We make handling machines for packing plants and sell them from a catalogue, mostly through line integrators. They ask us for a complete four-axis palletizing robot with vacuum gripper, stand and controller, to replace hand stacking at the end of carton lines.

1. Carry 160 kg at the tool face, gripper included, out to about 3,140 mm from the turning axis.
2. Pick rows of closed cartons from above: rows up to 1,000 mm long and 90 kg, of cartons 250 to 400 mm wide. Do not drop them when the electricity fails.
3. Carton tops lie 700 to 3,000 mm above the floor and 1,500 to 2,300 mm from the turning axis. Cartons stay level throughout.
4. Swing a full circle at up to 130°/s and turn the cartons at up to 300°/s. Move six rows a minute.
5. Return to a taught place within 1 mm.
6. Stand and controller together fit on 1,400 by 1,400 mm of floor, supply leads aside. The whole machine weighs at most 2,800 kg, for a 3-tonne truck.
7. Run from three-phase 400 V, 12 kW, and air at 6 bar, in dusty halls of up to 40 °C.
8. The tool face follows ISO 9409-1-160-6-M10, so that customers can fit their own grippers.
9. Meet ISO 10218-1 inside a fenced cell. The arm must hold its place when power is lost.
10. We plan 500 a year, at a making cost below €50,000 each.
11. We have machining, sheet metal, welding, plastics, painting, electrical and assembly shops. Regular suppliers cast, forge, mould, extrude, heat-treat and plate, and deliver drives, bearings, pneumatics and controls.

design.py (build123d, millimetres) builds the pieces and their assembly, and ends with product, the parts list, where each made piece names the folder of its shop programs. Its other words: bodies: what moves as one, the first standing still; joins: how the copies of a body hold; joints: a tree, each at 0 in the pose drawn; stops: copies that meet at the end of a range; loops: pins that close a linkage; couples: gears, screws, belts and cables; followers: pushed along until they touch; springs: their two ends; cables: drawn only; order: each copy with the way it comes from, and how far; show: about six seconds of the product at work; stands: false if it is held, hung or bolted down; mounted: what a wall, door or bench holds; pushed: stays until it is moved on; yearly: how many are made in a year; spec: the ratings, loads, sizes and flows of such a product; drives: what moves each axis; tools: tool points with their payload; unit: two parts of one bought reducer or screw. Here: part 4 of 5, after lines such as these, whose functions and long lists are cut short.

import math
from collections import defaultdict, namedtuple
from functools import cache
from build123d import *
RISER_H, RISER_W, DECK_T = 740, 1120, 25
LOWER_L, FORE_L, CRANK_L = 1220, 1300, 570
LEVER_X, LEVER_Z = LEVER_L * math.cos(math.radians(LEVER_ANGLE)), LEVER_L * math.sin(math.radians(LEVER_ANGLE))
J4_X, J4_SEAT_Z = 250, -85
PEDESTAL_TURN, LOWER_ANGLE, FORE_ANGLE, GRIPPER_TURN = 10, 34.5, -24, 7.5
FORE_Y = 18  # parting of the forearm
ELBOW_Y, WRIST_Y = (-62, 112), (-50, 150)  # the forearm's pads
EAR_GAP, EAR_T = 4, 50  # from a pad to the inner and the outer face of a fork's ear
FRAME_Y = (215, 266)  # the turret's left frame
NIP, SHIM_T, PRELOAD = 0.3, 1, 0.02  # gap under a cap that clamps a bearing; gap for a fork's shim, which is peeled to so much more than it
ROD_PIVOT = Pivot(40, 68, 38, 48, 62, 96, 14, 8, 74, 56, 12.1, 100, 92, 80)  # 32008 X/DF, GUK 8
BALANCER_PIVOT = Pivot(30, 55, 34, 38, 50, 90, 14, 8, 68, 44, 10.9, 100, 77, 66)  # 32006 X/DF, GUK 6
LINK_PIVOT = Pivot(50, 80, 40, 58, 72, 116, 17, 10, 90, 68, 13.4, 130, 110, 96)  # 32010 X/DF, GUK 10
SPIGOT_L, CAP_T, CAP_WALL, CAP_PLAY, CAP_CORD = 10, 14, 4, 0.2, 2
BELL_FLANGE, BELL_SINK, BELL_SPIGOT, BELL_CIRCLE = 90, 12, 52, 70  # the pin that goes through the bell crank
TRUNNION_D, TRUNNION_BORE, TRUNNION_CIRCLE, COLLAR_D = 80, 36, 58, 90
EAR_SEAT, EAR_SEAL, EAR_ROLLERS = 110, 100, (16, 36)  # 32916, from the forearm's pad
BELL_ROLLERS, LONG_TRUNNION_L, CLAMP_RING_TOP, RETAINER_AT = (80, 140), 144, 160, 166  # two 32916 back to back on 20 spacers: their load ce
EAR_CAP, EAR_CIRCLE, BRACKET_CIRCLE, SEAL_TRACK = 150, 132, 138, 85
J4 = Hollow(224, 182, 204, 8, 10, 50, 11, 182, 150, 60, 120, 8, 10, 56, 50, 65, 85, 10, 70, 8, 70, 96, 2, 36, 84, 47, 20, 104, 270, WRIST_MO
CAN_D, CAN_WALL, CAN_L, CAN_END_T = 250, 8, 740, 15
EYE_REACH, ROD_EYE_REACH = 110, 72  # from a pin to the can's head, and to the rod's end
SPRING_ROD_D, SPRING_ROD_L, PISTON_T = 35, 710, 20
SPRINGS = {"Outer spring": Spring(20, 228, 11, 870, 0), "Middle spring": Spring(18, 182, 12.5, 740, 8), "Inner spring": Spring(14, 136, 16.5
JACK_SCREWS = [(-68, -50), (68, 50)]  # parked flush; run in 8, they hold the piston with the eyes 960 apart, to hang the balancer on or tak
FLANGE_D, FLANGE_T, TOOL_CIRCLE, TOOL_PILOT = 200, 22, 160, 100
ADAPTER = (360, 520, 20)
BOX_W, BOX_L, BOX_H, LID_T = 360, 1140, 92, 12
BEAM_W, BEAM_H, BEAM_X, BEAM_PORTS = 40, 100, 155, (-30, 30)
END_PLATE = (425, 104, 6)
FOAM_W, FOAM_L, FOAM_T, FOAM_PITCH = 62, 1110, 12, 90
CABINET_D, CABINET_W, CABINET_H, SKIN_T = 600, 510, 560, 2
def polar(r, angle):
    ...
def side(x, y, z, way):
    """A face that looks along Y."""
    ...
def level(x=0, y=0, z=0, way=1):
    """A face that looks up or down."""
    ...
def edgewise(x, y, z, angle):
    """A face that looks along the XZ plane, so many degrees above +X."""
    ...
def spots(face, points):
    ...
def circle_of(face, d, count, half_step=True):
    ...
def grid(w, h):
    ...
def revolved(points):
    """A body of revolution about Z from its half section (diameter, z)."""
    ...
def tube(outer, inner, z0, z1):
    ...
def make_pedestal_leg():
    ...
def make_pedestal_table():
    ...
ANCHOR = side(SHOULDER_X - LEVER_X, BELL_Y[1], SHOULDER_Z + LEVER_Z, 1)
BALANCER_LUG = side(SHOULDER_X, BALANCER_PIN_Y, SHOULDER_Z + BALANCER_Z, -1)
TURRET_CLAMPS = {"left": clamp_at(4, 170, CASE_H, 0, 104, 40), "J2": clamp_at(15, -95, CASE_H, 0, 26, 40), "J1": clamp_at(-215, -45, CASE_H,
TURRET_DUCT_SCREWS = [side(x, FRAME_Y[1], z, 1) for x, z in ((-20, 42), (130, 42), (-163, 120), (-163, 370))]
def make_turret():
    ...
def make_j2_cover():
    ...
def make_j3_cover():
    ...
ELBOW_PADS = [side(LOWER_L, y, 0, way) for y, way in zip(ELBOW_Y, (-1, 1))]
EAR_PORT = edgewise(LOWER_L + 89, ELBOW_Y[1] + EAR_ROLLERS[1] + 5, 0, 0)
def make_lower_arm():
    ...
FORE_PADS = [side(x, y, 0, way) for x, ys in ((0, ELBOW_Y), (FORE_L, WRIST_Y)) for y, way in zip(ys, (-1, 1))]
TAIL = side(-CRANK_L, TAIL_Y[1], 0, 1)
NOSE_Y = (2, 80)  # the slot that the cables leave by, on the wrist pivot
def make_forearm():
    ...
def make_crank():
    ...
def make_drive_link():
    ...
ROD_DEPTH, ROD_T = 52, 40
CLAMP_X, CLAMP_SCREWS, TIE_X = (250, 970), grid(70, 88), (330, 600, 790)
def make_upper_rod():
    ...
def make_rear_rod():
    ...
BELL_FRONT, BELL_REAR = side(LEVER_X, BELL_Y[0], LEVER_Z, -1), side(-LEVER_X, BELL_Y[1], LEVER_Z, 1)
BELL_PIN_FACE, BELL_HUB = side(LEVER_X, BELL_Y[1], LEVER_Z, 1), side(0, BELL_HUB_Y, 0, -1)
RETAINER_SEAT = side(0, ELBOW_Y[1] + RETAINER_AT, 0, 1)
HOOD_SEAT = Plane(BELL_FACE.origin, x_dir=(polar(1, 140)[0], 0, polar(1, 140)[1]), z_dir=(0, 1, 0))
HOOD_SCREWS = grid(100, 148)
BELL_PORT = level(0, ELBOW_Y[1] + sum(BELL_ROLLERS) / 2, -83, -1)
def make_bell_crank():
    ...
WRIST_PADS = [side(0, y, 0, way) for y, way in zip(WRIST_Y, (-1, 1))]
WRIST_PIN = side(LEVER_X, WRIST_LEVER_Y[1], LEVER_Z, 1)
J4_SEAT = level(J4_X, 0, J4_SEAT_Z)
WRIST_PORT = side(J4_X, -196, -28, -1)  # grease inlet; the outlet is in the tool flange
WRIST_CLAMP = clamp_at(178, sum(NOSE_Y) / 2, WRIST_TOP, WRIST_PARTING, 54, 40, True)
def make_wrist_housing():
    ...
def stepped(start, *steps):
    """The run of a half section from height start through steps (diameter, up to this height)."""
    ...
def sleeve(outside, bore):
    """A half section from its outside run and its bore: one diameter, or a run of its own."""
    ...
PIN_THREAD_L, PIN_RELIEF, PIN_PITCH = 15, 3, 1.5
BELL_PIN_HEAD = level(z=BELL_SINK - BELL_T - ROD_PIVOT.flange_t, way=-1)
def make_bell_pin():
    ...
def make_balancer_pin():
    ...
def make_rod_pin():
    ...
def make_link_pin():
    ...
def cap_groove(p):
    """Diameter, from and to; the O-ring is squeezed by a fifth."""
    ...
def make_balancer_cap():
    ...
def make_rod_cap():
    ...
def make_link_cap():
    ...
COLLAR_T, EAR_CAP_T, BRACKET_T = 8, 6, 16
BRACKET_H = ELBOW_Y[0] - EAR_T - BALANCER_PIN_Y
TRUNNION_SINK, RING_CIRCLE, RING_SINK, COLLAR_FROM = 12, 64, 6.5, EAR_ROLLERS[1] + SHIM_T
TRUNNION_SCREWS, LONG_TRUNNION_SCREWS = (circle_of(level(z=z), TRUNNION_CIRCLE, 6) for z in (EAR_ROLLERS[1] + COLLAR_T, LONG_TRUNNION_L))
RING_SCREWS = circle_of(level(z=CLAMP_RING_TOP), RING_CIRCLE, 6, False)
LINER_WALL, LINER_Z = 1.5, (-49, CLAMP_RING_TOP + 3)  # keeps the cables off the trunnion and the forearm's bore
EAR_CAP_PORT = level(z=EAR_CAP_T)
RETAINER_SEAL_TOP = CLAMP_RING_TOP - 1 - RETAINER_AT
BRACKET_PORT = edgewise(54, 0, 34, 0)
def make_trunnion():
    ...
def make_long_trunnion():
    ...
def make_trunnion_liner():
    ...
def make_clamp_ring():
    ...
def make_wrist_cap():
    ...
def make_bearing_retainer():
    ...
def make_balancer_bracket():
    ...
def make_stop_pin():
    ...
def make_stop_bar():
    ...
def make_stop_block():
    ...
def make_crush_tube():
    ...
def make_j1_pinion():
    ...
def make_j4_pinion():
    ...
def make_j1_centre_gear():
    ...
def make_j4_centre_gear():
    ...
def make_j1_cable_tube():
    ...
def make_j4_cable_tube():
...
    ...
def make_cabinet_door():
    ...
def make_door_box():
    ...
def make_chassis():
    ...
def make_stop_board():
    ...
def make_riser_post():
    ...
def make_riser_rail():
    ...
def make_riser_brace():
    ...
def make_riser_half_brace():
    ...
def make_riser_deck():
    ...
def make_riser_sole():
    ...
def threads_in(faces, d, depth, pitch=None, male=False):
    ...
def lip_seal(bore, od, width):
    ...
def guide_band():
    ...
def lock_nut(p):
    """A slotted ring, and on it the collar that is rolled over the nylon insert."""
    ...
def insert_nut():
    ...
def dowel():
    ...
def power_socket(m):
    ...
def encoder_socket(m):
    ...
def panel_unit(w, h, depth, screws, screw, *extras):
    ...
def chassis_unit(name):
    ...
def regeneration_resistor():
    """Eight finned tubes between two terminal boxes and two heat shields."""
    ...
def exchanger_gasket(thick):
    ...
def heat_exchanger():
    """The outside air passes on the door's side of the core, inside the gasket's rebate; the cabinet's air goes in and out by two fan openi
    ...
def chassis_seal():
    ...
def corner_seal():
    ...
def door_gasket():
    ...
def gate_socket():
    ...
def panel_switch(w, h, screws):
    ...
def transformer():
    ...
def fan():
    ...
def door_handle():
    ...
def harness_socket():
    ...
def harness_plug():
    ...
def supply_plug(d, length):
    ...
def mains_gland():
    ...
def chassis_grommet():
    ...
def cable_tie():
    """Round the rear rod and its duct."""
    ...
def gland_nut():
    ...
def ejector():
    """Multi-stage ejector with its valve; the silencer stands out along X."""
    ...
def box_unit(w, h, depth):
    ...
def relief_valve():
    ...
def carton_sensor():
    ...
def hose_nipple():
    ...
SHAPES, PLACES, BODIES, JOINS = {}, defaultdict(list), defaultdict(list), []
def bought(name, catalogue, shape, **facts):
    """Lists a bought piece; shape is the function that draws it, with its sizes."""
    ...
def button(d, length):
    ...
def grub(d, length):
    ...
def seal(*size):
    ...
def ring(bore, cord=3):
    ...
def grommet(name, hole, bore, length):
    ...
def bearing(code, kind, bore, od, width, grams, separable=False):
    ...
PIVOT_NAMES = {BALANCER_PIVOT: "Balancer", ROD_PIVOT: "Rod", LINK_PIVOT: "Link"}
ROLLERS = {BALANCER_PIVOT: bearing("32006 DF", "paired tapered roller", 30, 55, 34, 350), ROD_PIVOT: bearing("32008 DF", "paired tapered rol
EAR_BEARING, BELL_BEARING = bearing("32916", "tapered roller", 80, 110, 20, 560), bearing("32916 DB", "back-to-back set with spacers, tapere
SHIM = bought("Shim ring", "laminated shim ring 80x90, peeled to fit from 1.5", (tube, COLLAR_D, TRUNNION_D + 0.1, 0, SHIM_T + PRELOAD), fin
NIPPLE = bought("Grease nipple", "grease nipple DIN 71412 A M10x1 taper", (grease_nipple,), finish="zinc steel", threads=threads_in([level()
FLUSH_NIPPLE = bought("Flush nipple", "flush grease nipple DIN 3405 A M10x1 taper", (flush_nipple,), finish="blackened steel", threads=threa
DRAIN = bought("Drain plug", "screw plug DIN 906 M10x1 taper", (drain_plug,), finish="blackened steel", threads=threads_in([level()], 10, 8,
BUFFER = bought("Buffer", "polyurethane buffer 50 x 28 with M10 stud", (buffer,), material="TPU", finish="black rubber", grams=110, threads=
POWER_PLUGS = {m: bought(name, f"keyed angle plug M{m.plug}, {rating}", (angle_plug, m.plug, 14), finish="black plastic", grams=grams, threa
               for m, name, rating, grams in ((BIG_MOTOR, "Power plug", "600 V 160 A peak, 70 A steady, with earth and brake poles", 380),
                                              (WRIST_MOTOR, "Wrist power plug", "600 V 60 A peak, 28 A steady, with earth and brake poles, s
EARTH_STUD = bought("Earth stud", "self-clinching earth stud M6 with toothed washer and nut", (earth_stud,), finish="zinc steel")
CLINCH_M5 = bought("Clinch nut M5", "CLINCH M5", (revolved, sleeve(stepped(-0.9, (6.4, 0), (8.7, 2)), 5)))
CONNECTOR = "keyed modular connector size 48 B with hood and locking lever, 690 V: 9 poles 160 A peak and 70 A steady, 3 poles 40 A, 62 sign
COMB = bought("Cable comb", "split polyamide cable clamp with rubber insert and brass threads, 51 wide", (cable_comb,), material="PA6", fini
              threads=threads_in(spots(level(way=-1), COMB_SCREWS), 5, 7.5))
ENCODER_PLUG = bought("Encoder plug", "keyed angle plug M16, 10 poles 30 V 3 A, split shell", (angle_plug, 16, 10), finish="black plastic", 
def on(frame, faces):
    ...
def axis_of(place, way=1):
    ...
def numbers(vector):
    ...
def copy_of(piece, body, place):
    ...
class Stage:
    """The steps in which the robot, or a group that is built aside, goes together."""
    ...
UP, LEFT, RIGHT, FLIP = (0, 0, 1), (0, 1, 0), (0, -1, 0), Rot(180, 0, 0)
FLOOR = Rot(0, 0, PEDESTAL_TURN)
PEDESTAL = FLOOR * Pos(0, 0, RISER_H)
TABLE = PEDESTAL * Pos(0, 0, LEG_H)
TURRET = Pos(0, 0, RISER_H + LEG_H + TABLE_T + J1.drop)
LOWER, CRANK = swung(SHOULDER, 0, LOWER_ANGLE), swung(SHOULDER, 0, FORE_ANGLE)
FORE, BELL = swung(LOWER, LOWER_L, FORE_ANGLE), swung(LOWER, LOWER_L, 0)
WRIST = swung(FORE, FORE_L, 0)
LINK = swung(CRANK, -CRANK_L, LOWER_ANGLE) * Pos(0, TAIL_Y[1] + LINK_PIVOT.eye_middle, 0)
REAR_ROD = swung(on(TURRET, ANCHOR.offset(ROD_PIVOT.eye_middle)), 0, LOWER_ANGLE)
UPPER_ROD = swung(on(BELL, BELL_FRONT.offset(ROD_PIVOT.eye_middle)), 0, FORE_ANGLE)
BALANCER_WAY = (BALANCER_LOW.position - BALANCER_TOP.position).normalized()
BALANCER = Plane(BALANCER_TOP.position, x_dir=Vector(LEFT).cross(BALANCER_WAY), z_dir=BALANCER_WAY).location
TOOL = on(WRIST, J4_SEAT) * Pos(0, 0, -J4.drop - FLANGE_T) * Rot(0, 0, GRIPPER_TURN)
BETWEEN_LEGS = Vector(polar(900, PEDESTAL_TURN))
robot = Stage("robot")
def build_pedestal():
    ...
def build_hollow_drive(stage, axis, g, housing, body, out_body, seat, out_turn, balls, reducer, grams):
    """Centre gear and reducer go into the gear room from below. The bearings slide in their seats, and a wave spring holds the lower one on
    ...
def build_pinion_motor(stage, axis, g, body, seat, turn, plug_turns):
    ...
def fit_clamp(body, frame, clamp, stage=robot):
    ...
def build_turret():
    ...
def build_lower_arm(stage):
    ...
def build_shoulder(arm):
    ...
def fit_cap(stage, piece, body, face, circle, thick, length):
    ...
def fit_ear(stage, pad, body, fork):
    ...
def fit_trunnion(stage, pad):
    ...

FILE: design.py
def build_elbow(stage):
    right, left = on(FORE, FORE_PADS[:2])
    stage.fit("Forearm", "forearm", FORE, 300, UP)
    fit_ear(stage, right, "lower arm", "Lower arm-1")
    fit_trunnion(stage, right)
    bracket = on(LOWER, ELBOW_PADS[0].offset(EAR_T))
    stage.fit("Balancer bracket", "lower arm", bracket, 25)
    stage.screws(10, 35, "lower arm", on(bracket, circle_of(level(z=BRACKET_T), BRACKET_CIRCLE, 10)))
    for port in (on(bracket, BRACKET_PORT), on(LOWER, EAR_PORT)):
        stage.fit(NIPPLE, "lower arm", port, 40)
    fit_ear(stage, left, "lower arm", "Lower arm-1")
    stage.fit(SHIM, "forearm", left * Pos(0, 0, EAR_ROLLERS[1]), 40)
    stage.fit(seal(COLLAR_D, EAR_SEAT, 8), "lower arm", left * Pos(0, 0, 50), press="Lower arm-1")
    trunnion = stage.fit("Long trunnion", "forearm", left, 90)
    stage.screws(10, 160, "forearm", on(left * Pos(0, 0, -TRUNNION_SINK), LONG_TRUNNION_SCREWS))
    build_link(stage, "Drive link", LINK, LOWER_L, LINK_PIVOT, [(on(CRANK, TAIL), "crank", 1), (on(FORE, TAIL), "forearm", 1)])
    group = Stage("bell crank")
    bell = group.fit("Bell crank", "bell crank", BELL)
    group.fit(seal(COLLAR_D, EAR_SEAT, 8), "bell crank", on(BELL, BELL_HUB.offset(-9)), 20, press=bell)
    group.bearing(BELL_BEARING, "forearm", "bell crank", left * Pos(0, 0, BELL_ROLLERS[0]), bell, 110)
    group.fit(NIPPLE, "bell crank", on(BELL, BELL_PORT), 50)
    stage.bring(group, LEFT, 100)
    stage.fit("Clamp ring", "forearm", left, 50)
    stage.screws(6, 20, "forearm", on(left * Pos(0, 0, -RING_SINK), RING_SCREWS))
    stage.fit("Trunnion liner", "forearm", left, 240, glue=trunnion)
    group, seat = Stage("retainer"), on(BELL, RETAINER_SEAT.offset(NIP))
    retainer = group.fit("Bearing retainer", "bell crank", seat)
    group.fit(seal(SEAL_TRACK, EAR_SEAL, 9), "bell crank", seat * Pos(0, 0, RETAINER_SEAL_TOP - 9), -30, press=retainer)
    stage.bring(group, LEFT, 50)
    stage.screws(5, 16, "bell crank", on(seat, circle_of(level(z=EAR_CAP_T), EAR_CIRCLE, 4)), button)


def build_wrist():
    stage, seat = Stage("wrist"), on(WRIST, J4_SEAT)
    housing = stage.fit("Wrist housing", "wrist", WRIST)
    build_hollow_drive(stage, "J4", J4, housing, "wrist", "tool", seat, GRIPPER_TURN, bearing("6813", "ball", 65, 85, 10, 130),
                       "hollow cycloidal reducer RV-50C 32.54:1 with main bearings and seal", (7000, 6600, 1000))
    stage.fit("Tool flange", "tool", TOOL, -20)
    stage.screws(10, 30, "tool", on(TOOL, circle_of(level(z=11, way=-1), J4.out_circle, J4.out_screws)))
    build_pinion_motor(stage, "J4", J4, "wrist", seat, 90, (0, 0))
    stage.fit(NIPPLE, "wrist", on(WRIST, WRIST_PORT), 30)
    stage.fit(DRAIN, "tool", on(TOOL, FLANGE_PORT), 30)
    robot.bring(stage, (1, 0, 0), 200)
    fit_clamp("wrist", WRIST, WRIST_CLAMP)
    for pad, ear in zip(on(FORE, FORE_PADS[2:]), WRIST_PADS):
        fit_ear(robot, pad, "wrist", housing)
        fit_trunnion(robot, pad)
        fit_cap(robot, "Wrist cap", "wrist", on(WRIST, ear.offset(EAR_T)), EAR_CIRCLE, EAR_CAP_T, 16)
        robot.fit(DRAIN, "wrist", on(on(WRIST, ear.offset(EAR_T)), EAR_CAP_PORT), 20)  # a nipple takes its place for greasing


def fit_pin(stage, p, face, body):
    pin = stage.fit(f"{PIVOT_NAMES[p]} pin", body, face, 15)
    stage.screws(p.screw, 25 if p is LINK_PIVOT else 20, body, on(face, circle_of(level(z=p.flange_t - p.screw - 0.5), p.circle, 6)))
    return pin


def fill_eye(stage, p, face, pin_body, eye_body, eye):
    stage.fit(seal(p.shoulder, p.seal, 8), eye_body, face * Pos(0, 0, p.eye_from + 2), press=eye)
    return stage.bearing(ROLLERS[p], pin_body, eye_body, face * Pos(0, 0, p.rollers_from), eye)


def close_eye(stage, p, eye_face, pin_body, eye_body):
    code, cap, group = f"GUK{p.thread // 5}", eye_face * Pos(0, 0, NIP), Stage(f"cap of {eye_body} at {pin_body}")
    nut = bought(f"Lock nut {code}", f"self-locking bearing nut with nylon insert {code} M{p.thread}x1.5", (lock_nut, p), finish="steel", threads=threads_in([level(z=p.nut_t)], p.thread, p.nut_t, PIN_PITCH))
    stage.fit(nut, pin_body, eye_face * Pos(0, 0, p.rollers_to - p.eye_to), 20)
    cover = group.fit(f"{PIVOT_NAMES[p]} cap", eye_body, cap)
    group.fit(ring(p.seat - 2 * CAP_CORD, CAP_CORD), eye_body, cap * Pos(0, 0, sum(cap_groove(p)[1:]) / 2), -10, press=cover)  # stretched onto its groove
    group.fit(FLUSH_NIPPLE, eye_body, cap * Pos(0, 0, CAP_T), 10)
    stage.bring(group, axis_of(cap), 25)
    stage.screws(5, 25, eye_body, on(cap, circle_of(level(z=CAP_T), p.cap_circle, 4)), button)


def build_link(host, piece, frame, length, p, ends, **how):
    """ends: for each eye, the face of its pin, the pin's body, and the side that its cap is on."""
    body, stage = piece.lower(), Stage(piece.lower())
    link = stage.fit(piece, body, frame)
    rings = [fill_eye(stage, p, face, pin_body, body, link) for face, pin_body, _ in ends]
    pins = [fit_pin(host, p, face, pin_body) if way > 0 else None for face, pin_body, way in ends]
    host.bring(stage, LEFT, 70, **how)
    for x, inner, pin, (face, pin_body, way) in zip((0, length), rings, pins, ends):
        if pin:
            JOINS.append([inner, pin, "press"])
        else:
            host.fit("Bell pin", pin_body, face, -140)
            host.screws(p.screw, 20, pin_body, on(face, circle_of(BELL_PIN_HEAD.offset(-p.screw - 0.5), BELL_CIRCLE, 6)))
        close_eye(host, p, on(frame, side(x, way * p.eye_t / 2, 0, way)), pin_body, body)


def build_balancer():
    stage, p = Stage("balancer"), BALANCER_PIVOT
    foot, piston, rod_eye = (BALANCER * Pos(0, 0, z) for z in (CAN_FOOT_AT, PISTON_AT, BALANCER_L))
    end = stage.fit("Can foot", "balancer can", foot)
    for plug, port, sink in zip((NIPPLE, DRAIN), FOOT_PORTS, (0, 0.5)):
        stage.fit(plug, "balancer can", on(foot, port.offset(-sink)), 80)
    guide_seat = Pos(0, 0, spring_seats(0)[1][1])
    stage.fit("Spring guide", "balancer can", foot * Pos(0, 0, -CAN_SPIGOT) * FLIP * guide_seat, 40, press=end)
    can = stage.fit("Balancer can", "balancer can", BALANCER * Pos(0, 0, EYE_REACH + CAN_END_T), -60, weld=[end])
    bush = stage.fit("Rod bush", "balancer can", foot, 80, press=end)
    wiper = bought("Rod wiper", "wiper ring {}x{}x{} NBR".format(*WIPER), (lip_seal, *WIPER), material="rubber NBR", finish="black rubber")
    stage.fit(wiper, "balancer can", foot * Pos(0, 0, BUSH_Z[1]) * FLIP, -20, press=bush)
    for name, spring in SPRINGS.items():
        stage.fit(name, "balancer can", piston * Pos(0, 0, spring.seat), -CAN_L)
    plunger = Stage("plunger")
    plunger.fit("Balancer rod", "balancer rod", piston)
    hub = plunger.fit("Balancer piston", "balancer rod", piston, -30)
    plunger.fit("Spring guide", "balancer rod", piston * guide_seat, SPRING_ROD_L, press=hub)
    plunger.screws(20, 50, "balancer rod", piston * Pos(0, 0, -PISTON_T) * FLIP)
    band = bought("Guide band", "guide strip PTFE-bronze 9.8 x 1.5, cut to length from the roll", (guide_band,), material="PTFE", finish="#6b4a2b plastic", flexible=True)
    plunger.put([copy_of(band, "balancer rod", piston)], in_place="wound")
    stage.bring(plunger, -BALANCER_WAY, 950)
    stage.fit(bought("Stud M20x60", "ROD M20x60", (tube, 20, 0, -60, 0)), "balancer rod", rod_eye * Pos(0, 0, 26 - ROD_EYE_REACH))  # with high-strength thread locker
    low = stage.fit("Rod eye", "balancer rod", rod_eye, 40)  # tightened against the piston's screw; it then holds the springs while the head is welded in
    stage.fit("Can head", "balancer can", BALANCER * Pos(0, 0, EYE_REACH), -30, weld=[can])
    stage.screws(12, 40, "balancer can", on(BALANCER, spots(level(z=EYE_REACH, way=-1), JACK_SCREWS)), grub)  # with thread locker
    top = stage.fit("Can eye", "balancer can", BALANCER, -30)
    stage.screws(12, 50, "balancer can", on(BALANCER, CAN_EYE_SCREWS))
    ends = [(on(LOWER, ELBOW_PADS[0].offset(EAR_T + BRACKET_H)), "lower arm", "balancer can", top, BALANCER), (on(TURRET, BALANCER_LUG), "turret", "balancer rod", low, rod_eye)]
    for face, pin_body, eye_body, eye, _ in ends:
        JOINS.append([fill_eye(stage, p, face, pin_body, eye_body, eye), fit_pin(robot, p, face, pin_body), "press"])
    robot.bring(stage, RIGHT, 80)
    for _, pin_body, eye_body, _, frame in ends:
        close_eye(robot, p, on(frame, EYE_FACE), pin_body, eye_body)


def fit_duct(piece, body, place, combs, screws, straps=()):
    stage = Stage(piece.lower())
    duct = stage.fit(piece, body, place)
    if straps:
        stage.fit("Duct clamp", body, straps, -40, weld=[duct])  # spot welds
    stage.fit(COMB, body, on(place * Pos(0, 0, DUCT_T), combs), 70)
    stage.screws(5, 8, body, [on(place, face.offset(-DUCT_T if straps else 0)) * FLIP for comb in combs for face in spots(comb, COMB_SCREWS)], button)
    robot.bring(stage, LEFT, 20)
    robot.screws(6, 10, body, [face * Pos(0, 0, DUCT_T) for face in screws], button)


def build_ducts():
    fit_duct("Turret duct", "turret", on(TURRET, side(0, FRAME_Y[1] + DUCT_H, 0, -1)), [TURRET_COMB], on(TURRET, TURRET_DUCT_SCREWS))
    place = on(REAR_ROD, side(sum(CLAMP_X) / 2, ROD_T / 2 + ROD_DUCT_H, 0, -1))
    fit_duct("Rod duct", "rear rod", place, ROD_COMBS, on(REAR_ROD, [face for x in CLAMP_X for face in spots(side(x, ROD_T / 2, 0, 1), CLAMP_SCREWS)]), on(place * Pos(0, 0, -DUCT_T), ROD_COMBS))
    tie = bought("Cable tie", "cable tie 9 x 300 PA66", (cable_tie,), material="PA6", finish="black plastic", flexible=True)
    robot.lay(tie, "rear rod", on(REAR_ROD, [edgewise(x, 0, 0, 0) for x in TIE_X]), "tied", "tie", "Rod duct-1")
    fit_duct("Elbow hood", "bell crank", on(BELL, HOOD_SEAT.offset(HOOD_H)) * FLIP, [HOOD_COMB], on(BELL, spots(HOOD_SEAT, HOOD_SCREWS)))


ADAPTER_AT = TOOL * Pos(0, 0, -ADAPTER[2])
LID_TOP = ADAPTER_AT * Pos(0, 0, -BEAM_H)
BOX_AT = LID_TOP * Pos(0, 0, -LID_T - BOX_H)


def bolt_to_lid(stage, length, places):
    """Tightened to 25 N m, 16 kN: 60 MPa under the washer and under the nut's flange."""
    stage.fit(bought("Load washer M8", "washer DIN 7349 8.4x21x4", (tube, 21, 8.4, 0, LOAD_WASHER_T), finish="zinc steel"), "tool", places, 20)
    stage.screws(8, length, "tool", [place * Pos(0, 0, LOAD_WASHER_T) for place in places])


def build_gripper():
    robot.fit(bought("Dowel 10x20", "ISO2338 10x20", (dowel,)), "tool", TOOL * Pos(*TOOL_DOWEL[0], -10), -20, press="Tool flange-1")
    robot.fit("Centring ring", "tool", TOOL, -20)
    robot.fit("Adapter plate", "tool", ADAPTER_AT, -20)
    robot.screws(10, 40, "tool", on(ADAPTER_AT, circle_of(level(way=-1), TOOL_CIRCLE, 6)))
    robot.fit(grommet("Adapter grommet", ADAPTER_BORE, 44, 14), "tool", ADAPTER_AT, -30, press="Adapter plate-1")
    stage, plenum = Stage("gripper"), BOX_AT * Pos(0, 0, BOX_T + PLENUM_H)
    box = stage.fit("Vacuum box", "tool", BOX_AT)
    ends = [stage.fit("Box end", "tool", on(BOX_AT * Rot(0, 0, turn), side(0, -BOX_END_Y, (BOX_H + BOX_T) / 2, -1)), 20, weld=[box]) for turn in (0, 180)]
    stage.fit("Box rib", "tool", [BOX_AT * Pos(*at, BOX_T) for at in RIBS], BOX_H, weld=[box])
    roof = stage.fit("Plenum roof", "tool", plenum, BOX_H, weld=[box, *ends, *[f"Box rib-{k + 1}" for k in range(len(RIBS))]])  # TIG, airtight all round and in every slot
    stage.fit("Port boss", "tool", on(plenum, PLENUM_PORTS), 20, weld=[roof])
    for port in BOX_PORTS:
        stage.fit("Port boss", "tool", on(BOX_AT, port), 20, weld=[box])
    pad = on(BOX_AT, side(0, -BOX_END_Y - BOX_T, BOX_T + SENSOR[0] / 2, -1)) * Rot(0, 0, 90)
    stage.fit("Sensor pad", "tool", pad, 20, weld=ends[:1])
    cover, under_lid = Stage("lid"), LID_TOP * Pos(0, 0, -LID_T)
    lid = cover.fit("Box lid", "tool", under_lid, weld=[box, *ends])
    nut = bought("Insert nut M8", "flanged press-in nut M8, steel class 10, knurled", (insert_nut,), finish="zinc steel", threads=threads_in([level(z=LID_T - 1)], 8, LID_T + 2))
    cover.fit(nut, "tool", on(under_lid, spots(level(), ADAPTER_BOLTS + BEAM_BOLTS)), -20, press=lid)
    stage.bring(cover, UP, 30)
    stage.fit("Foam strip", "tool", [BOX_AT * Pos(x, 0, -FOAM_T) for x in FOAM_X], -20, glue=box)
    nipple = bought("Hose nipple", "hose nipple M20 for 16 mm vacuum hose", (hose_nipple,), finish="brass", threads=threads_in([level()], 20, 11, male=True))
    stage.fit(nipple, "tool", on(plenum * Pos(0, 0, BOSS_H), PLENUM_PORTS[:2]), 20)
    relief = bought("Relief valve", "vacuum-tight relief valve M20, opens at 3 kPa, 1000 l/min at 15 kPa", (relief_valve,), finish="aluminium", grams=40, threads=threads_in([level()], 20, 11, male=True))
    stage.fit(relief, "tool", on(plenum * Pos(0, 0, BOSS_H), PLENUM_PORTS[2]), 20)  # with the restrictors it holds blow-off under 10 kPa
    stage.fit(bought("Carton sensor", "photo-electric sensor 24 V 1 W", (carton_sensor,), finish="black plastic", grams=30), "tool", pad * Pos(0, 0, SENSOR_PAD_T), 20)
    stage.screws(5, 25, "tool", on(pad, spots(level(z=SENSOR_PAD_T + SENSOR[2]), UNIT_SCREWS)), button)
    fit_clamp("tool", LID_TOP, LID_CLAMP, stage)
    for name, catalogue, port in zip(("Vacuum switch", "Release valve"), ("vacuum switch 24 V 1 W", "blow-off valve 6 bar 1000 l/min, normally closed, 24 V 2 W"), BOX_PORTS):
        stage.fit(bought(name, catalogue, (box_unit, 44, 56, 38), finish="white plastic", grams=110, threads=threads_in([level()], 20, 16, male=True)), "tool", on(BOX_AT, port.offset(BOSS_H)), 20)
    stage.fit("Gripper beam", "tool", [LID_TOP * Pos(way * BEAM_X, 0, BEAM_H / 2) for way in (-1, 1)], 20)
    bolt_to_lid(stage, 120, on(ADAPTER_AT, spots(level(), BEAM_BOLTS)))
    threads = threads_in(spots(level(way=-1), UNIT_SCREWS), 6, 12)
    pump = bought("Ejector", "multi-stage vacuum ejector 6 bar 800 l/min with non-return valve, normally open 24 V 2 W valve and silencer", (ejector,), finish="white plastic", grams=680, threads=threads)
    hub = bought("Distributor", "air manifold with push-in couplings and plug-in five-way I/O distributor 24 V", (panel_unit, 96, 52, 50, UNIT_SCREWS, 6), finish="aluminium", grams=420, threads=threads)
    (near, far), group = (on(LID_TOP, side(0, way * BEAM_L / 2, END_PLATE[1] / 2 - 2, way)) for way in (-1, 1)), Stage("ejector end")
    group.fit("End plate", "tool", near)
    for unit, seat in ((pump, Pos(-EJECTOR_X, 0) * Rot(0, 180, 0)), (pump, Pos(EJECTOR_X, 0) * FLIP), (hub, FLIP)):
        group.fit(unit, "tool", near * seat, 20)
        group.screws(6, 16, "tool", on(near * seat, spots(level(z=-END_PLATE[2], way=-1), UNIT_SCREWS)), button)
    stage.bring(group, axis_of(near), 170)
    stage.fit("End plate", "tool", far, 20)
    for plate in (near, far):
        stage.screws(8, 25, "tool", on(plate, spots(level(z=END_PLATE[2]), END_SCREWS)))
    robot.bring(stage, (0, 0, -1), 40)
    bolt_to_lid(robot, 140, on(TOOL, spots(level(), ADAPTER_BOLTS)))


CHASSIS_AT = on(PEDESTAL, edgewise(CHASSIS_X, 0, 0, 0))
BACK_AT, FRONT_AT, DOOR_AT = (on(PEDESTAL, BACK_WALL.offset(x)) for x in (0, CABINET_D, CABINET_D + DOOR_GAP))
MAINS_PLUG, AIR_PLUG = on(FLOOR, [edgewise(260, 620, 38, 0), edgewise(-680, -180, 12, 180)])  # on the floor, left of the riser and behind it


def fit_unit(stage, name, catalogue, shape, grams, finish, place, screws, depth=12, beyond=None):
    """An electrical unit, screwed on through the sheet from behind."""
    stage.fit(bought(name, catalogue, shape, finish=finish, grams=grams, threads=threads_in(spots(level(way=-1), screws), 5, depth)), "base", place, 70, beyond=beyond)
    stage.screws(5, depth, "base", on(place, spots(level(z=-SKIN_T, way=-1), screws)), button)


def build_cabinet():
    stage, chassis, front, out = Stage("cabinet"), Stage("chassis"), Stage("front"), axis_of(FRONT_AT)
    sides = [stage.fit("Cabinet right side", "base", on(PEDESTAL, RIGHT_WALL.offset(-SKIN_T))), "Cabinet left side-1"]  # spot-welded to the flanges of floor, roof, chassis and front
    floor = stage.fit("Cabinet floor", "base", PEDESTAL, -40, weld=sides)
    plate = chassis.fit("Chassis", "base", CHASSIS_AT, weld=[*sides, floor, "Cabinet roof-1"])
    chassis.fit(bought("Standoff M3x10", "STANDOFF M3x10", (tube, 4.2, 3, 0, 10)), "base", on(CHASSIS_AT, spots(level(*BOARD_AT), BOARD_SCREWS)), -30, press=plate)
    chassis.fit(EARTH_STUD, "base", on(CHASSIS_AT, spots(level(z=CHASSIS_T), [MAINS_EARTH, BONDING])), 20, press=plate)
    chassis.fit(EARTH_STUD, "base", CHASSIS_AT * Pos(DUCT_EARTH) * FLIP, 40, press=plate)
    chassis.fit(CLINCH_M5, "base", [place * FLIP for place in on(CHASSIS_AT, UNIT_NUTS)], 30, press=plate)
    stage.bring(chassis, UP, 40)
    roof = stage.fit("Cabinet roof", "base", on(PEDESTAL, ROOF), -40, weld=sides)
    left = stage.fit("Cabinet left side", "base", on(PEDESTAL, LEFT_WALL.offset(-SKIN_T)), 40)
    stage.fit(EARTH_STUD, "base", on(PEDESTAL, LEFT_WALL.offset(-SKIN_T)) * Pos(WALL_EARTH) * FLIP, 20, press=left)
    frame = front.fit("Cabinet front", "base", FRONT_AT * FLIP, weld=[*sides, floor, roof])  # butt-welded to floor and roof along their whole width
    front.fit(bought("Clinch nut M6", "CLINCH M6", (revolved, sleeve(stepped(-0.9, (8.7, 0), (11, 4)), 6))), "base", on(FRONT_AT * FLIP, spots(level(z=SKIN_T), DOOR_SCREWS)), 10, press=frame)
    stage.bring(front, out, 60)
    reliefs = on(FRONT_AT * FLIP, spots(level(), grid(INNER_W - 2 * SKIN_T, CABINET_H - 2 * SKIN_T)))
    for name, shape, places, sheet in (("Chassis seal", (chassis_seal,), [CHASSIS_AT * Pos(0, CABINET_H / 2, CHASSIS_T)], plate), ("Corner seal", (corner_seal,), reliefs, frame)):
        stage.lay(bought(name, f"polyurethane seam sealer, bead for the {name.lower()}", shape, material="rubber", finish="grey rubber"), "base", places, "poured", "glue", sheet)
    socket = bought("Harness socket", CONNECTOR, (harness_socket,), finish="#3b3d44 plastic", grams=900, threads=threads_in(spots(level(way=-1), SOCKET_SCREWS), 5, 8))
    stage.fit(socket, "base", on(PEDESTAL, SOCKET_AT))
    stage.fit(button(5, 8), "base", on(PEDESTAL, spots(SOCKET_AT.offset(-SKIN_T).reverse(), SOCKET_SCREWS)), beyond=BETWEEN_LEGS)
    entry = bought("Chassis grommet", "split sealing grommet 25 for one 8 mm and three 4 mm leads, EPDM", (chassis_grommet,), material="rubber EPDM", finish="black rubber")
    stage.fit(entry, "base", CHASSIS_AT * Pos(CHASSIS_GROMMET), -120, press=plate)
    back = Stage("back")
    panel = back.fit("Cabinet back", "base", BACK_AT)
    back.fit(EARTH_STUD, "base", BACK_AT * Pos(*BACK_EARTH, SKIN_T), 30, press=panel)
    for faces in BACK_FIXINGS.values():
        back.fit(CLINCH_M5, "base", [on(PEDESTAL, face.offset(-2 * SKIN_T)) * FLIP for face in faces], 10, press=panel)
    for at in FANS:
        fit_unit(back, "Fan", "fan 120 x 38, 24 V 6 W", (fan,), 290, "black plastic", BACK_AT * Pos(*at, SKIN_T), FAN_SCREWS)
    fit_unit(back, "Regeneration resistor", "sealed finned-tube regeneration resistor 8 ohm 3000 W in forced air, with thermostat and heat shields", (regeneration_resistor,), 4800, "stainless steel",
             BACK_AT * Pos(*REGEN_AT, SKIN_T), REGEN_SCREWS)  # a pick at rated load returns up to 13 kJ: 1.8 kW at 7 s a cycle, and 2.3 kW in swings of 4 s
    stage.bring(back, -out, 100)
    for faces in BACK_FIXINGS.values():
        stage.fit(button(5, 8), "base", on(PEDESTAL, faces), 40)
    robot.bring(stage, out, 900)
    robot.screws(8, 16, "base", on(PEDESTAL, spots(level(z=SKIN_T), FLOOR_SCREWS)), beyond=BETWEEN_LEGS + Vector(0, 0, 200))

def build_controller():
    out, socket = axis_of(FRONT_AT), on(PEDESTAL, SOCKET_AT)
    robot.fit("Stop board", "base", CHASSIS_AT * Pos(*BOARD_AT, 10), 20, beyond=BETWEEN_LEGS)
    robot.screws(3, 8, "base", on(CHASSIS_AT, spots(level(*BOARD_AT, 10 + BOARD[2]), BOARD_SCREWS)), beyond=BETWEEN_LEGS)
    ratings = (("four-axis servo amplifier 200 V, 3 x 160 A and 1 x 40 A peak, with dynamic brake, 50 A regeneration chopper and gasketed through-wall heat sink", 17000),
               ("robot processor unit 24 V 60 W with axis control, moment limiter, I/O and two-channel safety monitor", 2500), ("power supply 200 V to 24 V 360 W", 1300),
               ("line contactor 3 poles 50 A with mirror contact, coil 24 V 5 W", 900), ("contactor 3 poles 50 A with mirror contact, coil 24 V 5 W", 900),
               ("precharge resistors 3 x 10 ohm 50 W with thermal fuses", 400), ("contactor 3 poles 12 A with mirror contact, coil 24 V 3 W", 350),
               ("circuit breaker 3 poles 240 V 40 A", 400), ("fuse holder 3 poles, with fuses 10 A 500 V", 180))
    for (name, unit), (catalogue, grams) in zip(CHASSIS_UNITS.items(), ratings):
        place = CHASSIS_AT * Pos(*unit[3:], CHASSIS_T)
        robot.fit(bought(name, catalogue, (chassis_unit, name), finish="grey plastic", grams=grams), "base", place, 70, beyond=BETWEEN_LEGS)
        robot.screws(5, 10, "base", on(place, spots(level(z=EAR_SHEET), unit_screws(name))), button, BETWEEN_LEGS)
    robot.fit(bought("Transformer", "three-phase transformer 400 V to 200 V 13 kVA", (transformer,), finish="dark grey paint", grams=62000), "base", PEDESTAL * Pos(TRANSFORMER_X, 0, SKIN_T), 35, beyond=BETWEEN_LEGS)
    robot.screws(8, 20, "base", on(PEDESTAL, spots(level(TRANSFORMER_X, z=SKIN_T + 5), TRANSFORMER_FEET)), beyond=BETWEEN_LEGS + Vector(0, 0, 400))
    for name, serves, face in (("Gate socket", "the cell's gate switch and operator box", GATE_AT), ("Pendant socket", "the teach pendant", PENDANT_AT)):
        fit_unit(robot, name, f"keyed socket for {serves}, 17 poles 24 V 6 A", (gate_socket,), 140, "black plastic", on(PEDESTAL, face.offset(-SKIN_T)) * FLIP, STOP_SCREWS, beyond=BETWEEN_LEGS)
    for name, catalogue, size, grams, finish, face, screws in (("Stop button", "emergency stop switch, 2 NC, 24 V 6 A", (76, 50), 120, "red plastic", STOP_AT, STOP_SCREWS),
                                                               ("Main breaker", "circuit breaker and main switch, 3 poles 400 V 30 A", (75, 130), 900, "black plastic", BREAKER_AT, BREAKER_SCREWS)):
        fit_unit(robot, name, catalogue, (panel_switch, *size, screws), grams, finish, on(PEDESTAL, face.offset(-SKIN_T)) * FLIP, screws, beyond=BETWEEN_LEGS)
    robot.fit(bought("Harness plug", CONNECTOR, (harness_plug,), finish="#3b3d44 plastic", grams=1300), "base", socket, 30)
    robot.fit(bought("Mains gland", "cable gland M25x1.5", (mains_gland,), finish="grey plastic", threads=threads_in([level()], 25, 11, 1.5, True)), "base", on(PEDESTAL, GLAND_AT), 20)
    robot.fit(bought("Gland nut", "lock nut M25x1.5", (gland_nut,), finish="grey plastic", threads=threads_in([level(z=6)], 25, 6, 1.5)), "base", on(PEDESTAL, GLAND_AT.offset(-SKIN_T)) * FLIP, 50, beyond=BETWEEN_LEGS)
    robot.fit(bought("Mains plug", "mains plug IEC 60309 400 V 32 A, 3 poles and earth", (supply_plug, 76, 170), finish="red plastic", grams=290), "base", MAINS_PLUG, way=UP)
    robot.fit(bought("Air plug", "air coupling plug DN 7.2 for 12 mm hose", (supply_plug, 24, 56), finish="brass", grams=70), "base", AIR_PLUG, way=UP)
    robot.fit(bought("Door gasket", "self-adhesive EPDM foam strip 20 x 3", (door_gasket,), material="foam", finish="black rubber"), "base", FRONT_AT, 100, glue="Cabinet front-1")
    door = Stage("door")
    leaf = door.fit("Cabinet door", "base", DOOR_AT)
    door.fit("Door box", "base", DOOR_AT * Pos(DOOR_BOX_X, 0, SKIN_T + DOOR_BOX_H) * FLIP, -20, weld=[leaf])
    for x, y in HANDLES:
        fit_unit(door, "Door handle", "bow handle 110", (door_handle,), 70, "chrome", DOOR_AT * Pos(x, y, SKIN_T), [(way * HANDLE_SPAN / 2, 0) for way in (-1, 1)])
    door.fit(EARTH_STUD, "base", DOOR_AT * Pos(DOOR_EARTH) * FLIP, 20, press=leaf)
    door.fit(bought("Exchanger gasket", "self-adhesive EPDM foam strip 8 x 3", (exchanger_gasket, DOOR_GAP + 1), material="foam", finish="black rubber"), "base", DOOR_AT * FLIP, 20, glue=leaf)
    fit_unit(door, "Heat exchanger", "air-to-air heat exchanger 30 W/K with its fans, 24 V 24 W", (heat_exchanger,), 4200, "aluminium", DOOR_AT * FLIP, EXCHANGER_SCREWS)
    robot.bring(door, out, 100)
    robot.screws(6, 16, "base", on(DOOR_AT, spots(level(z=SKIN_T), DOOR_SCREWS)), button)


MOTORS, OUTLETS = {}, {}
build_pedestal()
build_turret()
parallelogram = Stage("arm")
build_lower_arm(parallelogram)
build_elbow(parallelogram)
build_shoulder(parallelogram)
build_wrist()
build_link(robot, "Rear rod", REAR_ROD, LOWER_L, ROD_PIVOT, [(on(TURRET, ANCHOR), "turret", 1), (on(BELL, BELL_REAR), "bell crank", 1)])
build_link(robot, "Upper rod", UPPER_ROD, FORE_L, ROD_PIVOT, [(on(BELL, BELL_FRONT), "bell crank", -1), (on(WRIST, WRIST_PIN), "wrist", 1)],
           turn={"at": numbers(on(WRIST, WRIST_PIN).position), "axis": LEFT, "angle": 10})
build_balancer()
build_ducts()
build_gripper()
build_cabinet()
build_controller()


# ================================================================ harness
def route(body, frame, *points):
    return [(body, (frame * Pos(point)).position) for point in points]


def cable(d, finish, points):
    ways = [((points[min(k + 1, len(points) - 1)][1] - at).normalized() if k < len(points) - 1 else Vector()) + ((at - points[k - 1][1]).normalized() if k else Vector())
            for k, (_, at) in enumerate(points)]
    return {"d": d, "finish": finish, "through": [[body, numbers(at), numbers(way.normalized())] for (body, at), way in zip(points, ways)]}


TRUNK = route("base", PEDESTAL, (0, 0, 1170), (0, 0, 1070), (50, -10, 950), (85, -60, 830), (10, -170, 710), (-90, -282, 610), (-124, -309, 460), (-130, -309, 290), (-130, -309, 206))


def trunk(x, y):
    """One strand of the bundle that loops from the cabinet's socket up through J1, where it lies at x, y."""
    strand, offset = [], Vector(x, y, 0)
    for (body, at), (_, _, way) in zip(TRUNK, cable(0, "", TRUNK)["through"]):
        offset = (offset - Vector(way) * offset.dot(Vector(way))).normalized() * offset.length
        strand.append((body, at + offset))
    return strand[::-1] + route("turret", TURRET, (x, y, 60), (x, y, 135))


def into(axis, socket):
    return route(*OUTLETS[axis, socket], (20, 0, 0), (0, 0, 0))


def clamped(body, frame, clamp, across, way):
    return route(body, on(frame, clamp.face), *[(across, way * y, clamp.height) for y in (-14, 14)])


def on_turret(name, across, way=1):
    return clamped("turret", TURRET, TURRET_CLAMPS[name], across, way)


def anchor_loop(lane=0, out=0):
    """A loop crosses its pivot's axis, so its length is the same in every pose."""
    return (route("turret", TURRET, (lane - 112, 308 + out / 2, 470), (lane - 114, 385 + out, 555), (lane + ANCHOR.origin.X, LOOP_Y + out, ANCHOR.origin.Z))
            + route("rear rod", REAR_ROD, (85, 82 + out, -lane), (145, 46 + out / 2, -lane)))


def bell_loop(lane=0, out=0):
    return (route("rear rod", REAR_ROD, (LOWER_L - 145, 46 + out / 2, -lane), (LOWER_L - 85, 82 + out, -lane)) + route("bell crank", BELL, (-LEVER_X, LOOP_Y + out, LEVER_Z - lane))
            + route("bell crank", on(BELL, HOOD_SEAT), (430, -35 - lane, 122 + out), (310, -5 - lane, 66 + out), (200, -lane, 46 + out)))


def up_the_arm(lane, x, z):
    """From the turret through the ducts, the elbow's trunnion (at x, z) and the forearm, over the wrist's axis to its clamp; cables lie side by side in lanes."""
    y, nose = FORE_Y + lane, sum(NOSE_Y) / 2 + lane
    post, rod, hood = (top - DUCT_T - COMB_DROP for top in (FRAME_Y[1] + DUCT_H, ROD_T / 2 + ROD_DUCT_H, HOOD_H))
    inner, outer = (ELBOW_Y[1] + end for end in LINER_Z)
    return (route("turret", TURRET, (lane - 12, 64, 174)) + on_turret("left", lane - 24)
            + route("turret", TURRET, (lane - 20, 240, 184), (lane - 42, 288, 228), (lane - 92, post, 280), (lane - 110, post, 335), (lane - 110, post, 400))
            + anchor_loop(lane / 2, x) + route("rear rod", REAR_ROD, *[(along, rod, -lane) for along in (200, 225, 995, 1020)]) + bell_loop(lane / 2, x)
            + route("bell crank", on(BELL, HOOD_SEAT), *[(along, -lane, hood) for along in (150, 140, 92)], (62, -0.8 * lane, hood - 2))
            + route("bell crank", BELL, (x - 6, outer + 28, z + 5), (x, outer + 2, z), (x, 236, z)) + route("forearm", BELL, (x, 100, z), (x, inner + 1, z), (x + 1, inner - 13, z + 2), (x + 8, inner - 35, z + 13))
            + route("forearm", FORE, (12, FORE_Y + lane / 2 - 8, 58), (95, y, 150), (250, y, 200), (600, y, 115), (900, y, 30), (1080, nose, -10), (1200, nose, -16), (FORE_L, nose, 0))
            + route("wrist", WRIST, (95, nose, 48)) + clamped("wrist", WRIST, WRIST_CLAMP, lane, -1))


def down_the_wrist(lane):
    """Through J4 and round a slack coil to the clamp on the gripper's lid: 1.8 m take the twist, 150 degrees a metre."""
    r, low = COIL_R - lane, LID_CLAMP.height - ADAPTER[2] - BEAM_H
    half_turn = [Vector((r + lane) / 2, -34, -58) + Vector(polar((r - lane) / 2, angle)) for angle in range(200, 351, 50)]
    turns = [(*polar(r, angle), -58 + (low + 58) * angle / 900) for angle in range(0, 901, 45)]
    return (route("wrist", WRIST, (J4_X - 14 + lane, 28 + lane, 60), (J4_X + lane, 4, 16), (J4_X + lane, 0, -60))
            + route("tool", TOOL, (lane, 0, 10), (lane, 0, -12), (lane, -14, -44), *half_turn, *turns)
            + clamped("tool", LID_TOP, LID_CLAMP, lane - 1, -1) + route("tool", TOOL, (-r, -200, low), (2 * lane, -420, -70), (2 * lane, DISTRIBUTOR_Y, -70)))


def wire(d, finish, *runs):
    """A lead that is tied in straight runs, with a bend of four diameters' radius at each corner."""
    points = [point for run in runs for point in run]
    body, line = points[0][0], [at for _, at in points]
    spans = [b - a for a, b in zip(line, line[1:])]
    through = [(line[0], spans[0])]
    for corner, into_it, onward in zip(line[1:], spans, spans[1:]):
        back = min(4 * d * math.tan(math.radians(into_it.get_angle(onward)) / 2), (corner - through[-1][0]).length - 2, onward.length - 2)
        through += [(corner - into_it.normalized() * back, into_it), (corner + onward.normalized() * back, onward)]
    return {"d": d, "finish": finish, "through": [[body, numbers(at), numbers(way.normalized())] for at, way in through + [(line[-1], spans[-1])]]}


def terminal(name, across=0, top=1, out=240):
    """A terminal in the upper or lower row of a unit on the chassis, and the point in front of it."""
    _, h, depth, x, y = CHASSIS_UNITS[name]
    return route("base", CHASSIS_AT, *[(x + across, y + top * (h / 2 - 14), z) for z in (CHASSIS_T + depth, out)])


def board_terminal(name):
    x, y = BOARD_PLUGS[name]
    return route("base", CHASSIS_AT, *[(BOARD_AT[0] + x, BOARD_AT[1] + y, z) for z in (10 + BOARD[2], 200)])


def wall_terminal(face, y=0):
    return route("base", on(PEDESTAL, face), (0, y, -SKIN_T - 70), (0, y, -140))


def winding(y):
    return route("base", PEDESTAL, (TRANSFORMER_X, y, SKIN_T + 228), (TRANSFORMER_X, y, 310))


def socket_terminal(x, y, inward=72):
    return route("base", on(PEDESTAL, SOCKET_AT), (x, y, -14), (x, y, -inward), (150, y, -inward))


def through_chassis(across, up, *end):
    """From a unit on the back wall through the chassis' grommet."""
    x, y = CHASSIS_GROMMET[0] + across, CHASSIS_GROMMET[1] + up - CABINET_H / 2
    return route("base", BACK_AT, *end, (x, y, end[-1][2]), (x, y, 328))


def lead(d, start, end, finish=None):
    return wire(d, finish or (RUBBER if d > 6 else SLEEVE), start, end[::-1])


def bond(*run):
    return wire(5, EARTH_CORE, route("base", CHASSIS_AT, (*BONDING, CHASSIS_T + 12), (*BONDING, 150)), *run)


RUBBER, SLEEVE, HOSE, EARTH_CORE = "black rubber", "grey plastic", "#9aa3b8 plastic", "#7fb31c plastic"
DISTRIBUTOR_Y, LOOP_Y = 50 - BEAM_L / 2, 440
# Rails
#   400 V 3~ 19 A: mains cord, 30 A breaker, transformer. Its earth core has a stud of its own; others bond cabinet, back, door, transformer and robot.
#   200 V 3~ 38 A: transformer, 40 A breaker, line contactor, main contactor, amplifier, in leads 14 (4 x 6 mm2). The precharge resistors and their contactor
#     bridge the main contactor. Through 10 A fuses: the 24 V supply.
#   24 V 15 A: processor and pendant 3 A, fans 0.8 A, heat exchanger 1 A, stop board 5.2 A (four brakes, three contactor coils; 7.5 A fuse), gripper 0.4 A.
#   6 V: the battery box under the table joins the four encoder cables in the hood of the harness plug, so the robot keeps its zero when it is unplugged.
# Loads
#   J1, J2, J3 motors (0.8 N m/A: 37 A rated, 134 A peak for 76 N m): amplifier channels 1 to 3, 160 A peak, cables 16 (4 x 6 mm2 and a brake pair).
#   J4 motor: channel 4, 40 A peak, cable 10. Encoders: amplifier feedback inputs, cables 7. Each has a lead of the same size from amplifier to socket.
#   Stop: two channels (ISO 10218-1, category 3) run through the stop button, the pendant's stop, and the operator box at the gate with its stop, mode key and reset;
#     in automatic mode through the gate switch, in teach mode through the pendant's enabling switch. Pendant and box hang outside the fence
#   Mode: the key gives TEACH and AUTO on each channel, by four contacts. The processor runs only while both channels show one mode and not the other,
#     so an open core stops the robot; only both AUTO signals lift the limit of 250 mm/s.
#   Channel A feeds K3 (line contactor) and K1, channel B feeds K4 (precharge), K5 (main contactor) and K2. The brakes hang on K1 and K2 in series, so either channel
#     alone cuts the drives and drops the brakes, in 0.06 s; meanwhile the amplifier shorts the motors. The processor reads back every relay and contactor,
#     and starts again only after both channels have opened and reset is pressed.
#   Ejector valves, blow-off valve, vacuum switch, carton sensor: processor I/O, cable 8. Air: hose 12, 6 bar. Without 24 V the ejectors keep sucking.
CABLES = [
    cable(16, RUBBER, trunk(-15, -9) + route("turret", TURRET, (-58, -28, 178), (-140, -48, 163)) + on_turret("J1", -5) + route("turret", TURRET, (-262, -65, 158), (-283, -105, 162), (-264, -158, 192)) + into("J1", power_socket)),
    cable(7, RUBBER, trunk(-21, 2) + route("turret", TURRET, (-55, -10, 168), (-140, -34, 161)) + on_turret("J1", 8) + route("turret", TURRET, (-266, -45, 205), (-234, -85, 325)) + into("J1", encoder_socket)),
    cable(16, RUBBER, trunk(1, -17) + route("turret", TURRET, (6, -42, 170)) + on_turret("J2", -5, -1) + route("turret", TURRET, (20, -170, 186), (60, -260, 185), (190, -350, 165), (274, -402, 226)) + into("J2", power_socket)),
    cable(7, RUBBER, trunk(14, -17) + route("turret", TURRET, (19, -42, 170)) + on_turret("J2", 8, -1) + route("turret", TURRET, (33, -170, 192), (66, -255, 198), (190, -350, 180), (290, -452, 250)) + into("J2", encoder_socket)),
    cable(16, RUBBER, trunk(16, -3) + route("turret", TURRET, (28, 44, 174)) + on_turret("left", 28)
          + route("turret", TURRET, (32, 245, 176), (36, 288, 134), (85, 288, 90), (160, 288, 90), (220, 318, 100), (252, 392, 140), (272, 433, 205)) + into("J3", power_socket)),
    cable(7, RUBBER, trunk(19, 9) + route("turret", TURRET, (40, 50, 172)) + on_turret("left", 44)
          + route("turret", TURRET, (48, 245, 176), (50, 288, 140), (90, 288, 106), (160, 288, 106), (240, 325, 120), (285, 472, 235)) + into("J3", encoder_socket)),
    cable(10, RUBBER, trunk(-12, 10) + up_the_arm(-19, 0, 9) + route("wrist", WRIST, (250, 16, 98), (310, 10, 118), (360, -20, 112)) + into("J4", power_socket)),
    cable(7, RUBBER, trunk(-4, 17) + up_the_arm(-7, 9, 0) + route("wrist", WRIST, (232, 28, 105), (250, 4, 170), (295, -30, 195)) + into("J4", encoder_socket)),
    cable(8, RUBBER, trunk(-2, 0) + up_the_arm(4, -9, 0) + down_the_wrist(-6)),
    cable(12, RUBBER, route("base", AIR_PLUG, (0, 0, 0), (0, 0, -20))
          + route("base", PEDESTAL, (-612, -180, -706), (-592, -180, -650), (-600, -180, -60), (-586, -180, 5), (-530, -182, 30), (-420, -215, 40), (-325, -285, 70), (-225, -307, 200))
          + trunk(7, 11)[2:] + up_the_arm(17, 0, -9) + down_the_wrist(6)),
    cable(5, RUBBER, trunk(9, 22)[:8] + route("base", TABLE, (0, -50, -30), (0, -150, -34), (0, -192, -6), (0, -205, 2))),
    # slit corrugated sleeves over the trunk and the two loops, tied to the bundle at both ends
    cable(54, RUBBER, TRUNK[1:]),
    cable(36, HOSE, anchor_loop()),
    cable(36, HOSE, bell_loop()),
    # mains
    wire(15, RUBBER, route("base", MAINS_PLUG, (0, 0, 0)), route("base", PEDESTAL, (170, 620, 38 - RISER_H), (170, 620, 30), (170, 350, 30), (170, 350, 280), (170, 115, 280)), wall_terminal(BREAKER_AT, -30)[::-1]),
    wire(5, EARTH_CORE, route("base", PEDESTAL, (170, 200, 272), (170, 200, 45)), route("base", CHASSIS_AT, (*MAINS_EARTH, 60), (*MAINS_EARTH, CHASSIS_T + 12))),
    bond(route("base", on(PEDESTAL, LEFT_WALL), (*WALL_EARTH, -75), (*WALL_EARTH, -SKIN_T - 12))),
    wire(5, EARTH_CORE, route("base", CHASSIS_AT, (*DUCT_EARTH, -12), (*DUCT_EARTH, -50)), route("base", BACK_AT, (*BACK_EARTH, 50), (*BACK_EARTH, SKIN_T + 12))),
    bond(route("base", DOOR_AT, (*DOOR_EARTH, -80), (*DOOR_EARTH, -12))),
    bond(route("base", PEDESTAL * Pos(TRANSFORMER_X, 0), (*TRANSFORMER_FEET[3], 45), (*TRANSFORMER_FEET[3], SKIN_T + 11))),
    bond(route("base", on(PEDESTAL, SOCKET_AT), (80, -66, -60), (0, -52, -60), (0, -52, -14))),
    lead(14, wall_terminal(BREAKER_AT, 45), winding(-20)),
    # 200 V
    lead(14, winding(-55) + route("base", PEDESTAL, (-30, -135, 310)), terminal("Secondary breaker", out=170)),
    lead(14, terminal("Secondary breaker", 12, -1, 200), terminal("Line contactor", 10, out=200)),
    lead(14, terminal("Line contactor", -18, -1), terminal("Main contactor", 18)),
    lead(14, terminal("Main contactor", 0, -1), terminal("Servo amplifier", 0)),
    lead(8, terminal("Secondary breaker", -12, -1, 130), terminal("Branch fuses", 0, -1, 130)),
    lead(14, terminal("Line contactor", 10, -1, 180), terminal("Precharge resistor", 10, -1, 180)),
    lead(8, terminal("Precharge resistor", out=140), terminal("Precharge contactor", -8, -1, 140)),
    lead(8, terminal("Precharge contactor", 8), terminal("Servo amplifier", 40)),
    lead(8, through_chassis(*GROMMET_HOLES[0][1:], *[(REGEN_SCREWS[0][0], REGEN_AT[1] + y, 55) for y in (60, 110)]), terminal("Servo amplifier", -40)),
    lead(8, terminal("Branch fuses", -12), terminal("Power supply", 0, -1)),
    # 24 V and signals
    lead(6, terminal("Power supply", -20), terminal("Processor unit", 20)),
    lead(6, terminal("Power supply"), board_terminal("supply")),
    *[lead(d, through_chassis(*hole, (x, y + 60, 20), (x, y + 85, 20)), terminal("Power supply", 20)) for (d, *hole), (x, y) in zip(GROMMET_HOLES[1:], FANS)],
    lead(4, route("base", DOOR_AT, (0, 190, -50), (0, 190, -90), (150, 150, -130)), terminal("Power supply", 10)),
    lead(6, wall_terminal(STOP_AT), board_terminal("stop")),
    lead(7, wall_terminal(GATE_AT), board_terminal("gate")),
    lead(6, wall_terminal(PENDANT_AT, -10), board_terminal("pendant")),
    lead(6, wall_terminal(PENDANT_AT, 10), terminal("Processor unit", 2)),
    lead(8, terminal("Processor unit", 20, -1), board_terminal("processor")),
    lead(5, board_terminal("line"), terminal("Line contactor", -14)),
    lead(5, board_terminal("precharge"), terminal("Precharge contactor", -10)),
    lead(5, board_terminal("main"), terminal("Main contactor", -14)),
    lead(5, terminal("Processor unit", -15), terminal("Servo amplifier", -95)),
    # to the robot's socket: each motor, each encoder, brakes, gripper
    *[lead(d, terminal("Servo amplifier", 10 + 28 * k, -1), socket_terminal(-20, 42 - 24 * k)) for k, d in enumerate((16, 16, 16, 10))],
    *[lead(7, terminal("Servo amplifier", 20 * k - 95, -1, 215), socket_terminal(20, 48 - 14 * k, 45)) for k in range(4)],
    lead(6, board_terminal("brakes"), socket_terminal(20, -30, 45)),
    lead(8, terminal("Processor unit", -15, -1), socket_terminal(20, -12, 48)),
    # carton sensor, and air for the blow-off valve
    wire(4, SLEEVE, route("tool", TOOL, (-20, DISTRIBUTOR_Y, -58), (-20, -430, -58), (-20, -430, -14), (-222, -430, -14), (-222, -430, -112), (-222, -530, -112),
                          (-186, -582, -136), (-186, -582, -208), (3 - SENSOR[1] / 2, -582, -208))),
    wire(8, HOSE, route("tool", TOOL, (38, DISTRIBUTOR_Y, -84), (38, -396, -84), (38, -396, -6), (285, -396, -6), (285, -396, -156), (285, -500, -156), (248, -500, -156))),
]
HOSE_Y, HOSE_Z = -370, 28  # the arch of a vacuum hose, which swings under the raised forearm
for way in (-1, 1):  # air, valve lead and vacuum hose of each ejector; leads of the vacuum switch and the release valve
    x = way * EJECTOR_X
    port = way * LID_PORTS[1][0], LID_PORTS[1][1]
    CABLES += [wire(8, HOSE, route("tool", TOOL, (way * 36, -532, -44), (way * 36, -532, -8), (x, -532, -8), (x, -532, -44))),
               wire(4, RUBBER, route("tool", TOOL, (way * 14, -554, -44), (way * 14, -554, -12), (x, -554, -12), (x, -554, -47))),
               wire(16, HOSE, route("tool", TOOL, (x, -420, -70), (x, HOSE_Y, -70), (x, HOSE_Y, HOSE_Z), (*port, HOSE_Z), (*port, -92))),
               wire(4, RUBBER, route("tool", TOOL, (way * 38, DISTRIBUTOR_Y, -58), (way * 38, -445, -58), (way * 38, -445, -14), (way * 222, -445, -14), (way * 222, -445, -156), (way * 222, -481, -156)))]

if __name__ == "__main__":
    def made(name, piece):
        return [place * piece for place in PLACES[name]]

    def stock(name):
        draw, *sizes = SHAPES[name]
        return made(name, draw(*sizes))

    assembly = Compound(children=[
        *made("Pedestal leg", make_pedestal_leg()),  # Pedestal leg
        *made("Pedestal table", make_pedestal_table()),  # Pedestal table
        *made("Turret", make_turret()),  # Turret
        *made("J2 cover", make_j2_cover()),  # J2 cover
        *made("J3 cover", make_j3_cover()),  # J3 cover
        *made("Lower arm", make_lower_arm()),  # Lower arm
        *made("Forearm", make_forearm()),  # Forearm
        *made("Crank", make_crank()),  # Crank
        *made("Drive link", make_drive_link()),  # Drive link
        *made("Upper rod", make_upper_rod()),  # Upper rod
        *made("Rear rod", make_rear_rod()),  # Rear rod
        *made("Bell crank", make_bell_crank()),  # Bell crank
        *made("Can eye", make_can_eye()),  # Can eye
        *made("Rod eye", make_rod_eye()),  # Rod eye
        *made("Wrist housing", make_wrist_housing()),  # Wrist housing
        *made("Balancer pin", make_balancer_pin()),  # Balancer pin
        *made("Rod pin", make_rod_pin()),  # Rod pin
        *made("Link pin", make_link_pin()),  # Link pin
        *made("Bell pin", make_bell_pin()),  # Bell pin
        *made("Trunnion", make_trunnion()),  # Trunnion
        *made("Long trunnion", make_long_trunnion()),  # Long trunnion
        *made("Balancer bracket", make_balancer_bracket()),  # Balancer bracket
        *made("Tool flange", make_tool_flange()),  # Tool flange
        *made("Stop pin", make_stop_pin()),  # Stop pin
        *made("Stop bar", make_stop_bar()),  # Stop bar
        *made("Stop block", make_stop_block()),  # Stop block
        *made("Crush tube", make_crush_tube()),  # Crush tube
        *made("Trunnion liner", make_trunnion_liner()),  # Trunnion liner
        *made("Spring guide", make_spring_guide()),  # Spring guide
        *made("Balancer cap", make_balancer_cap()),  # Balancer cap
        *made("Rod cap", make_rod_cap()),  # Rod cap
        *made("Link cap", make_link_cap()),  # Link cap
        *made("Wrist cap", make_wrist_cap()),  # Wrist cap
        *made("Bearing retainer", make_bearing_retainer()),  # Bearing retainer
        *made("Clamp ring", make_clamp_ring()),  # Clamp ring
        *made("J1 cable tube", make_j1_cable_tube()),  # J1 cable tube
        *made("J4 cable tube", make_j4_cable_tube()),  # J4 cable tube
        *made("J1 pinion washer", make_j1_pinion_washer()),  # J1 pinion washer
        *made("J4 pinion washer", make_j4_pinion_washer()),  # J4 pinion washer
        *made("Centring ring", make_centring_ring()),  # Centring ring
        *made("Balancer piston", make_balancer_piston()),  # Balancer piston
        *made("J1 pinion", make_j1_pinion()),  # J1 pinion
        *made("J4 pinion", make_j4_pinion()),  # J4 pinion
        *made("J1 centre gear", make_j1_centre_gear()),  # J1 centre gear
        *made("J4 centre gear", make_j4_centre_gear()),  # J4 centre gear
        *made("Balancer can", make_balancer_can()),  # Balancer can
        *made("Can head", make_can_head()),  # Can head
        *made("Can foot", make_can_foot()),  # Can foot
        *made("Balancer rod", make_balancer_rod()),  # Balancer rod
        *made("Rod bush", make_rod_bush()),  # Rod bush
        *made("Outer spring", make_outer_spring()),  # Outer spring
        *made("Middle spring", make_middle_spring()),  # Middle spring
        *made("Inner spring", make_inner_spring()),  # Inner spring
        *made("Turret duct", make_turret_duct()),  # Turret duct
        *made("Rod duct", make_rod_duct()),  # Rod duct
        *made("Duct clamp", make_duct_clamp()),  # Duct clamp
        *made("Elbow hood", make_elbow_hood()),  # Elbow hood
        *made("Switch vane", make_switch_vane()),  # Switch vane
        *made("Adapter plate", make_adapter_plate()),  # Adapter plate
        *made("End plate", make_end_plate()),  # End plate
        *made("Box lid", make_box_lid()),  # Box lid
        *made("Port boss", make_port_boss()),  # Port boss
        *made("Gripper beam", make_gripper_beam()),  # Gripper beam
        *made("Vacuum box", make_vacuum_box()),  # Vacuum box
        *made("Box end", make_box_end()),  # Box end
        *made("Sensor pad", make_sensor_pad()),  # Sensor pad
        *made("Box rib", make_box_rib()),  # Box rib
        *made("Plenum roof", make_plenum_roof()),  # Plenum roof
        *made("Foam strip", make_foam_strip()),  # Foam strip
        *made("Cabinet right side", make_cabinet_right_side()),  # Cabinet right side
        *made("Cabinet left side", make_cabinet_left_side()),  # Cabinet left side
        *made("Cabinet roof", make_cabinet_roof()),  # Cabinet roof
        *made("Cabinet floor", make_cabinet_floor()),  # Cabinet floor
        *made("Cabinet back", make_cabinet_back()),  # Cabinet back
        *made("Cabinet front", make_cabinet_front()),  # Cabinet front
        *made("Cabinet door", make_cabinet_door()),  # Cabinet door
        *made("Door box", make_door_box()),  # Door box
        *made("Chassis", make_chassis()),  # Chassis
        *made("Stop board", make_stop_board()),  # Stop board
        *made("Riser post", make_riser_post()),  # Riser post
        *made("Riser rail", make_riser_rail()),  # Riser rail
        *made("Riser brace", make_riser_brace()),  # Riser brace
        *made("Riser half brace", make_riser_half_brace()),  # Riser half brace
        *made("Riser deck", make_riser_deck()),  # Riser deck
        *made("Riser sole", make_riser_sole()),  # Riser sole
        *stock("Bearing 32006 DF inner"),  # Bearing 32006 DF inner
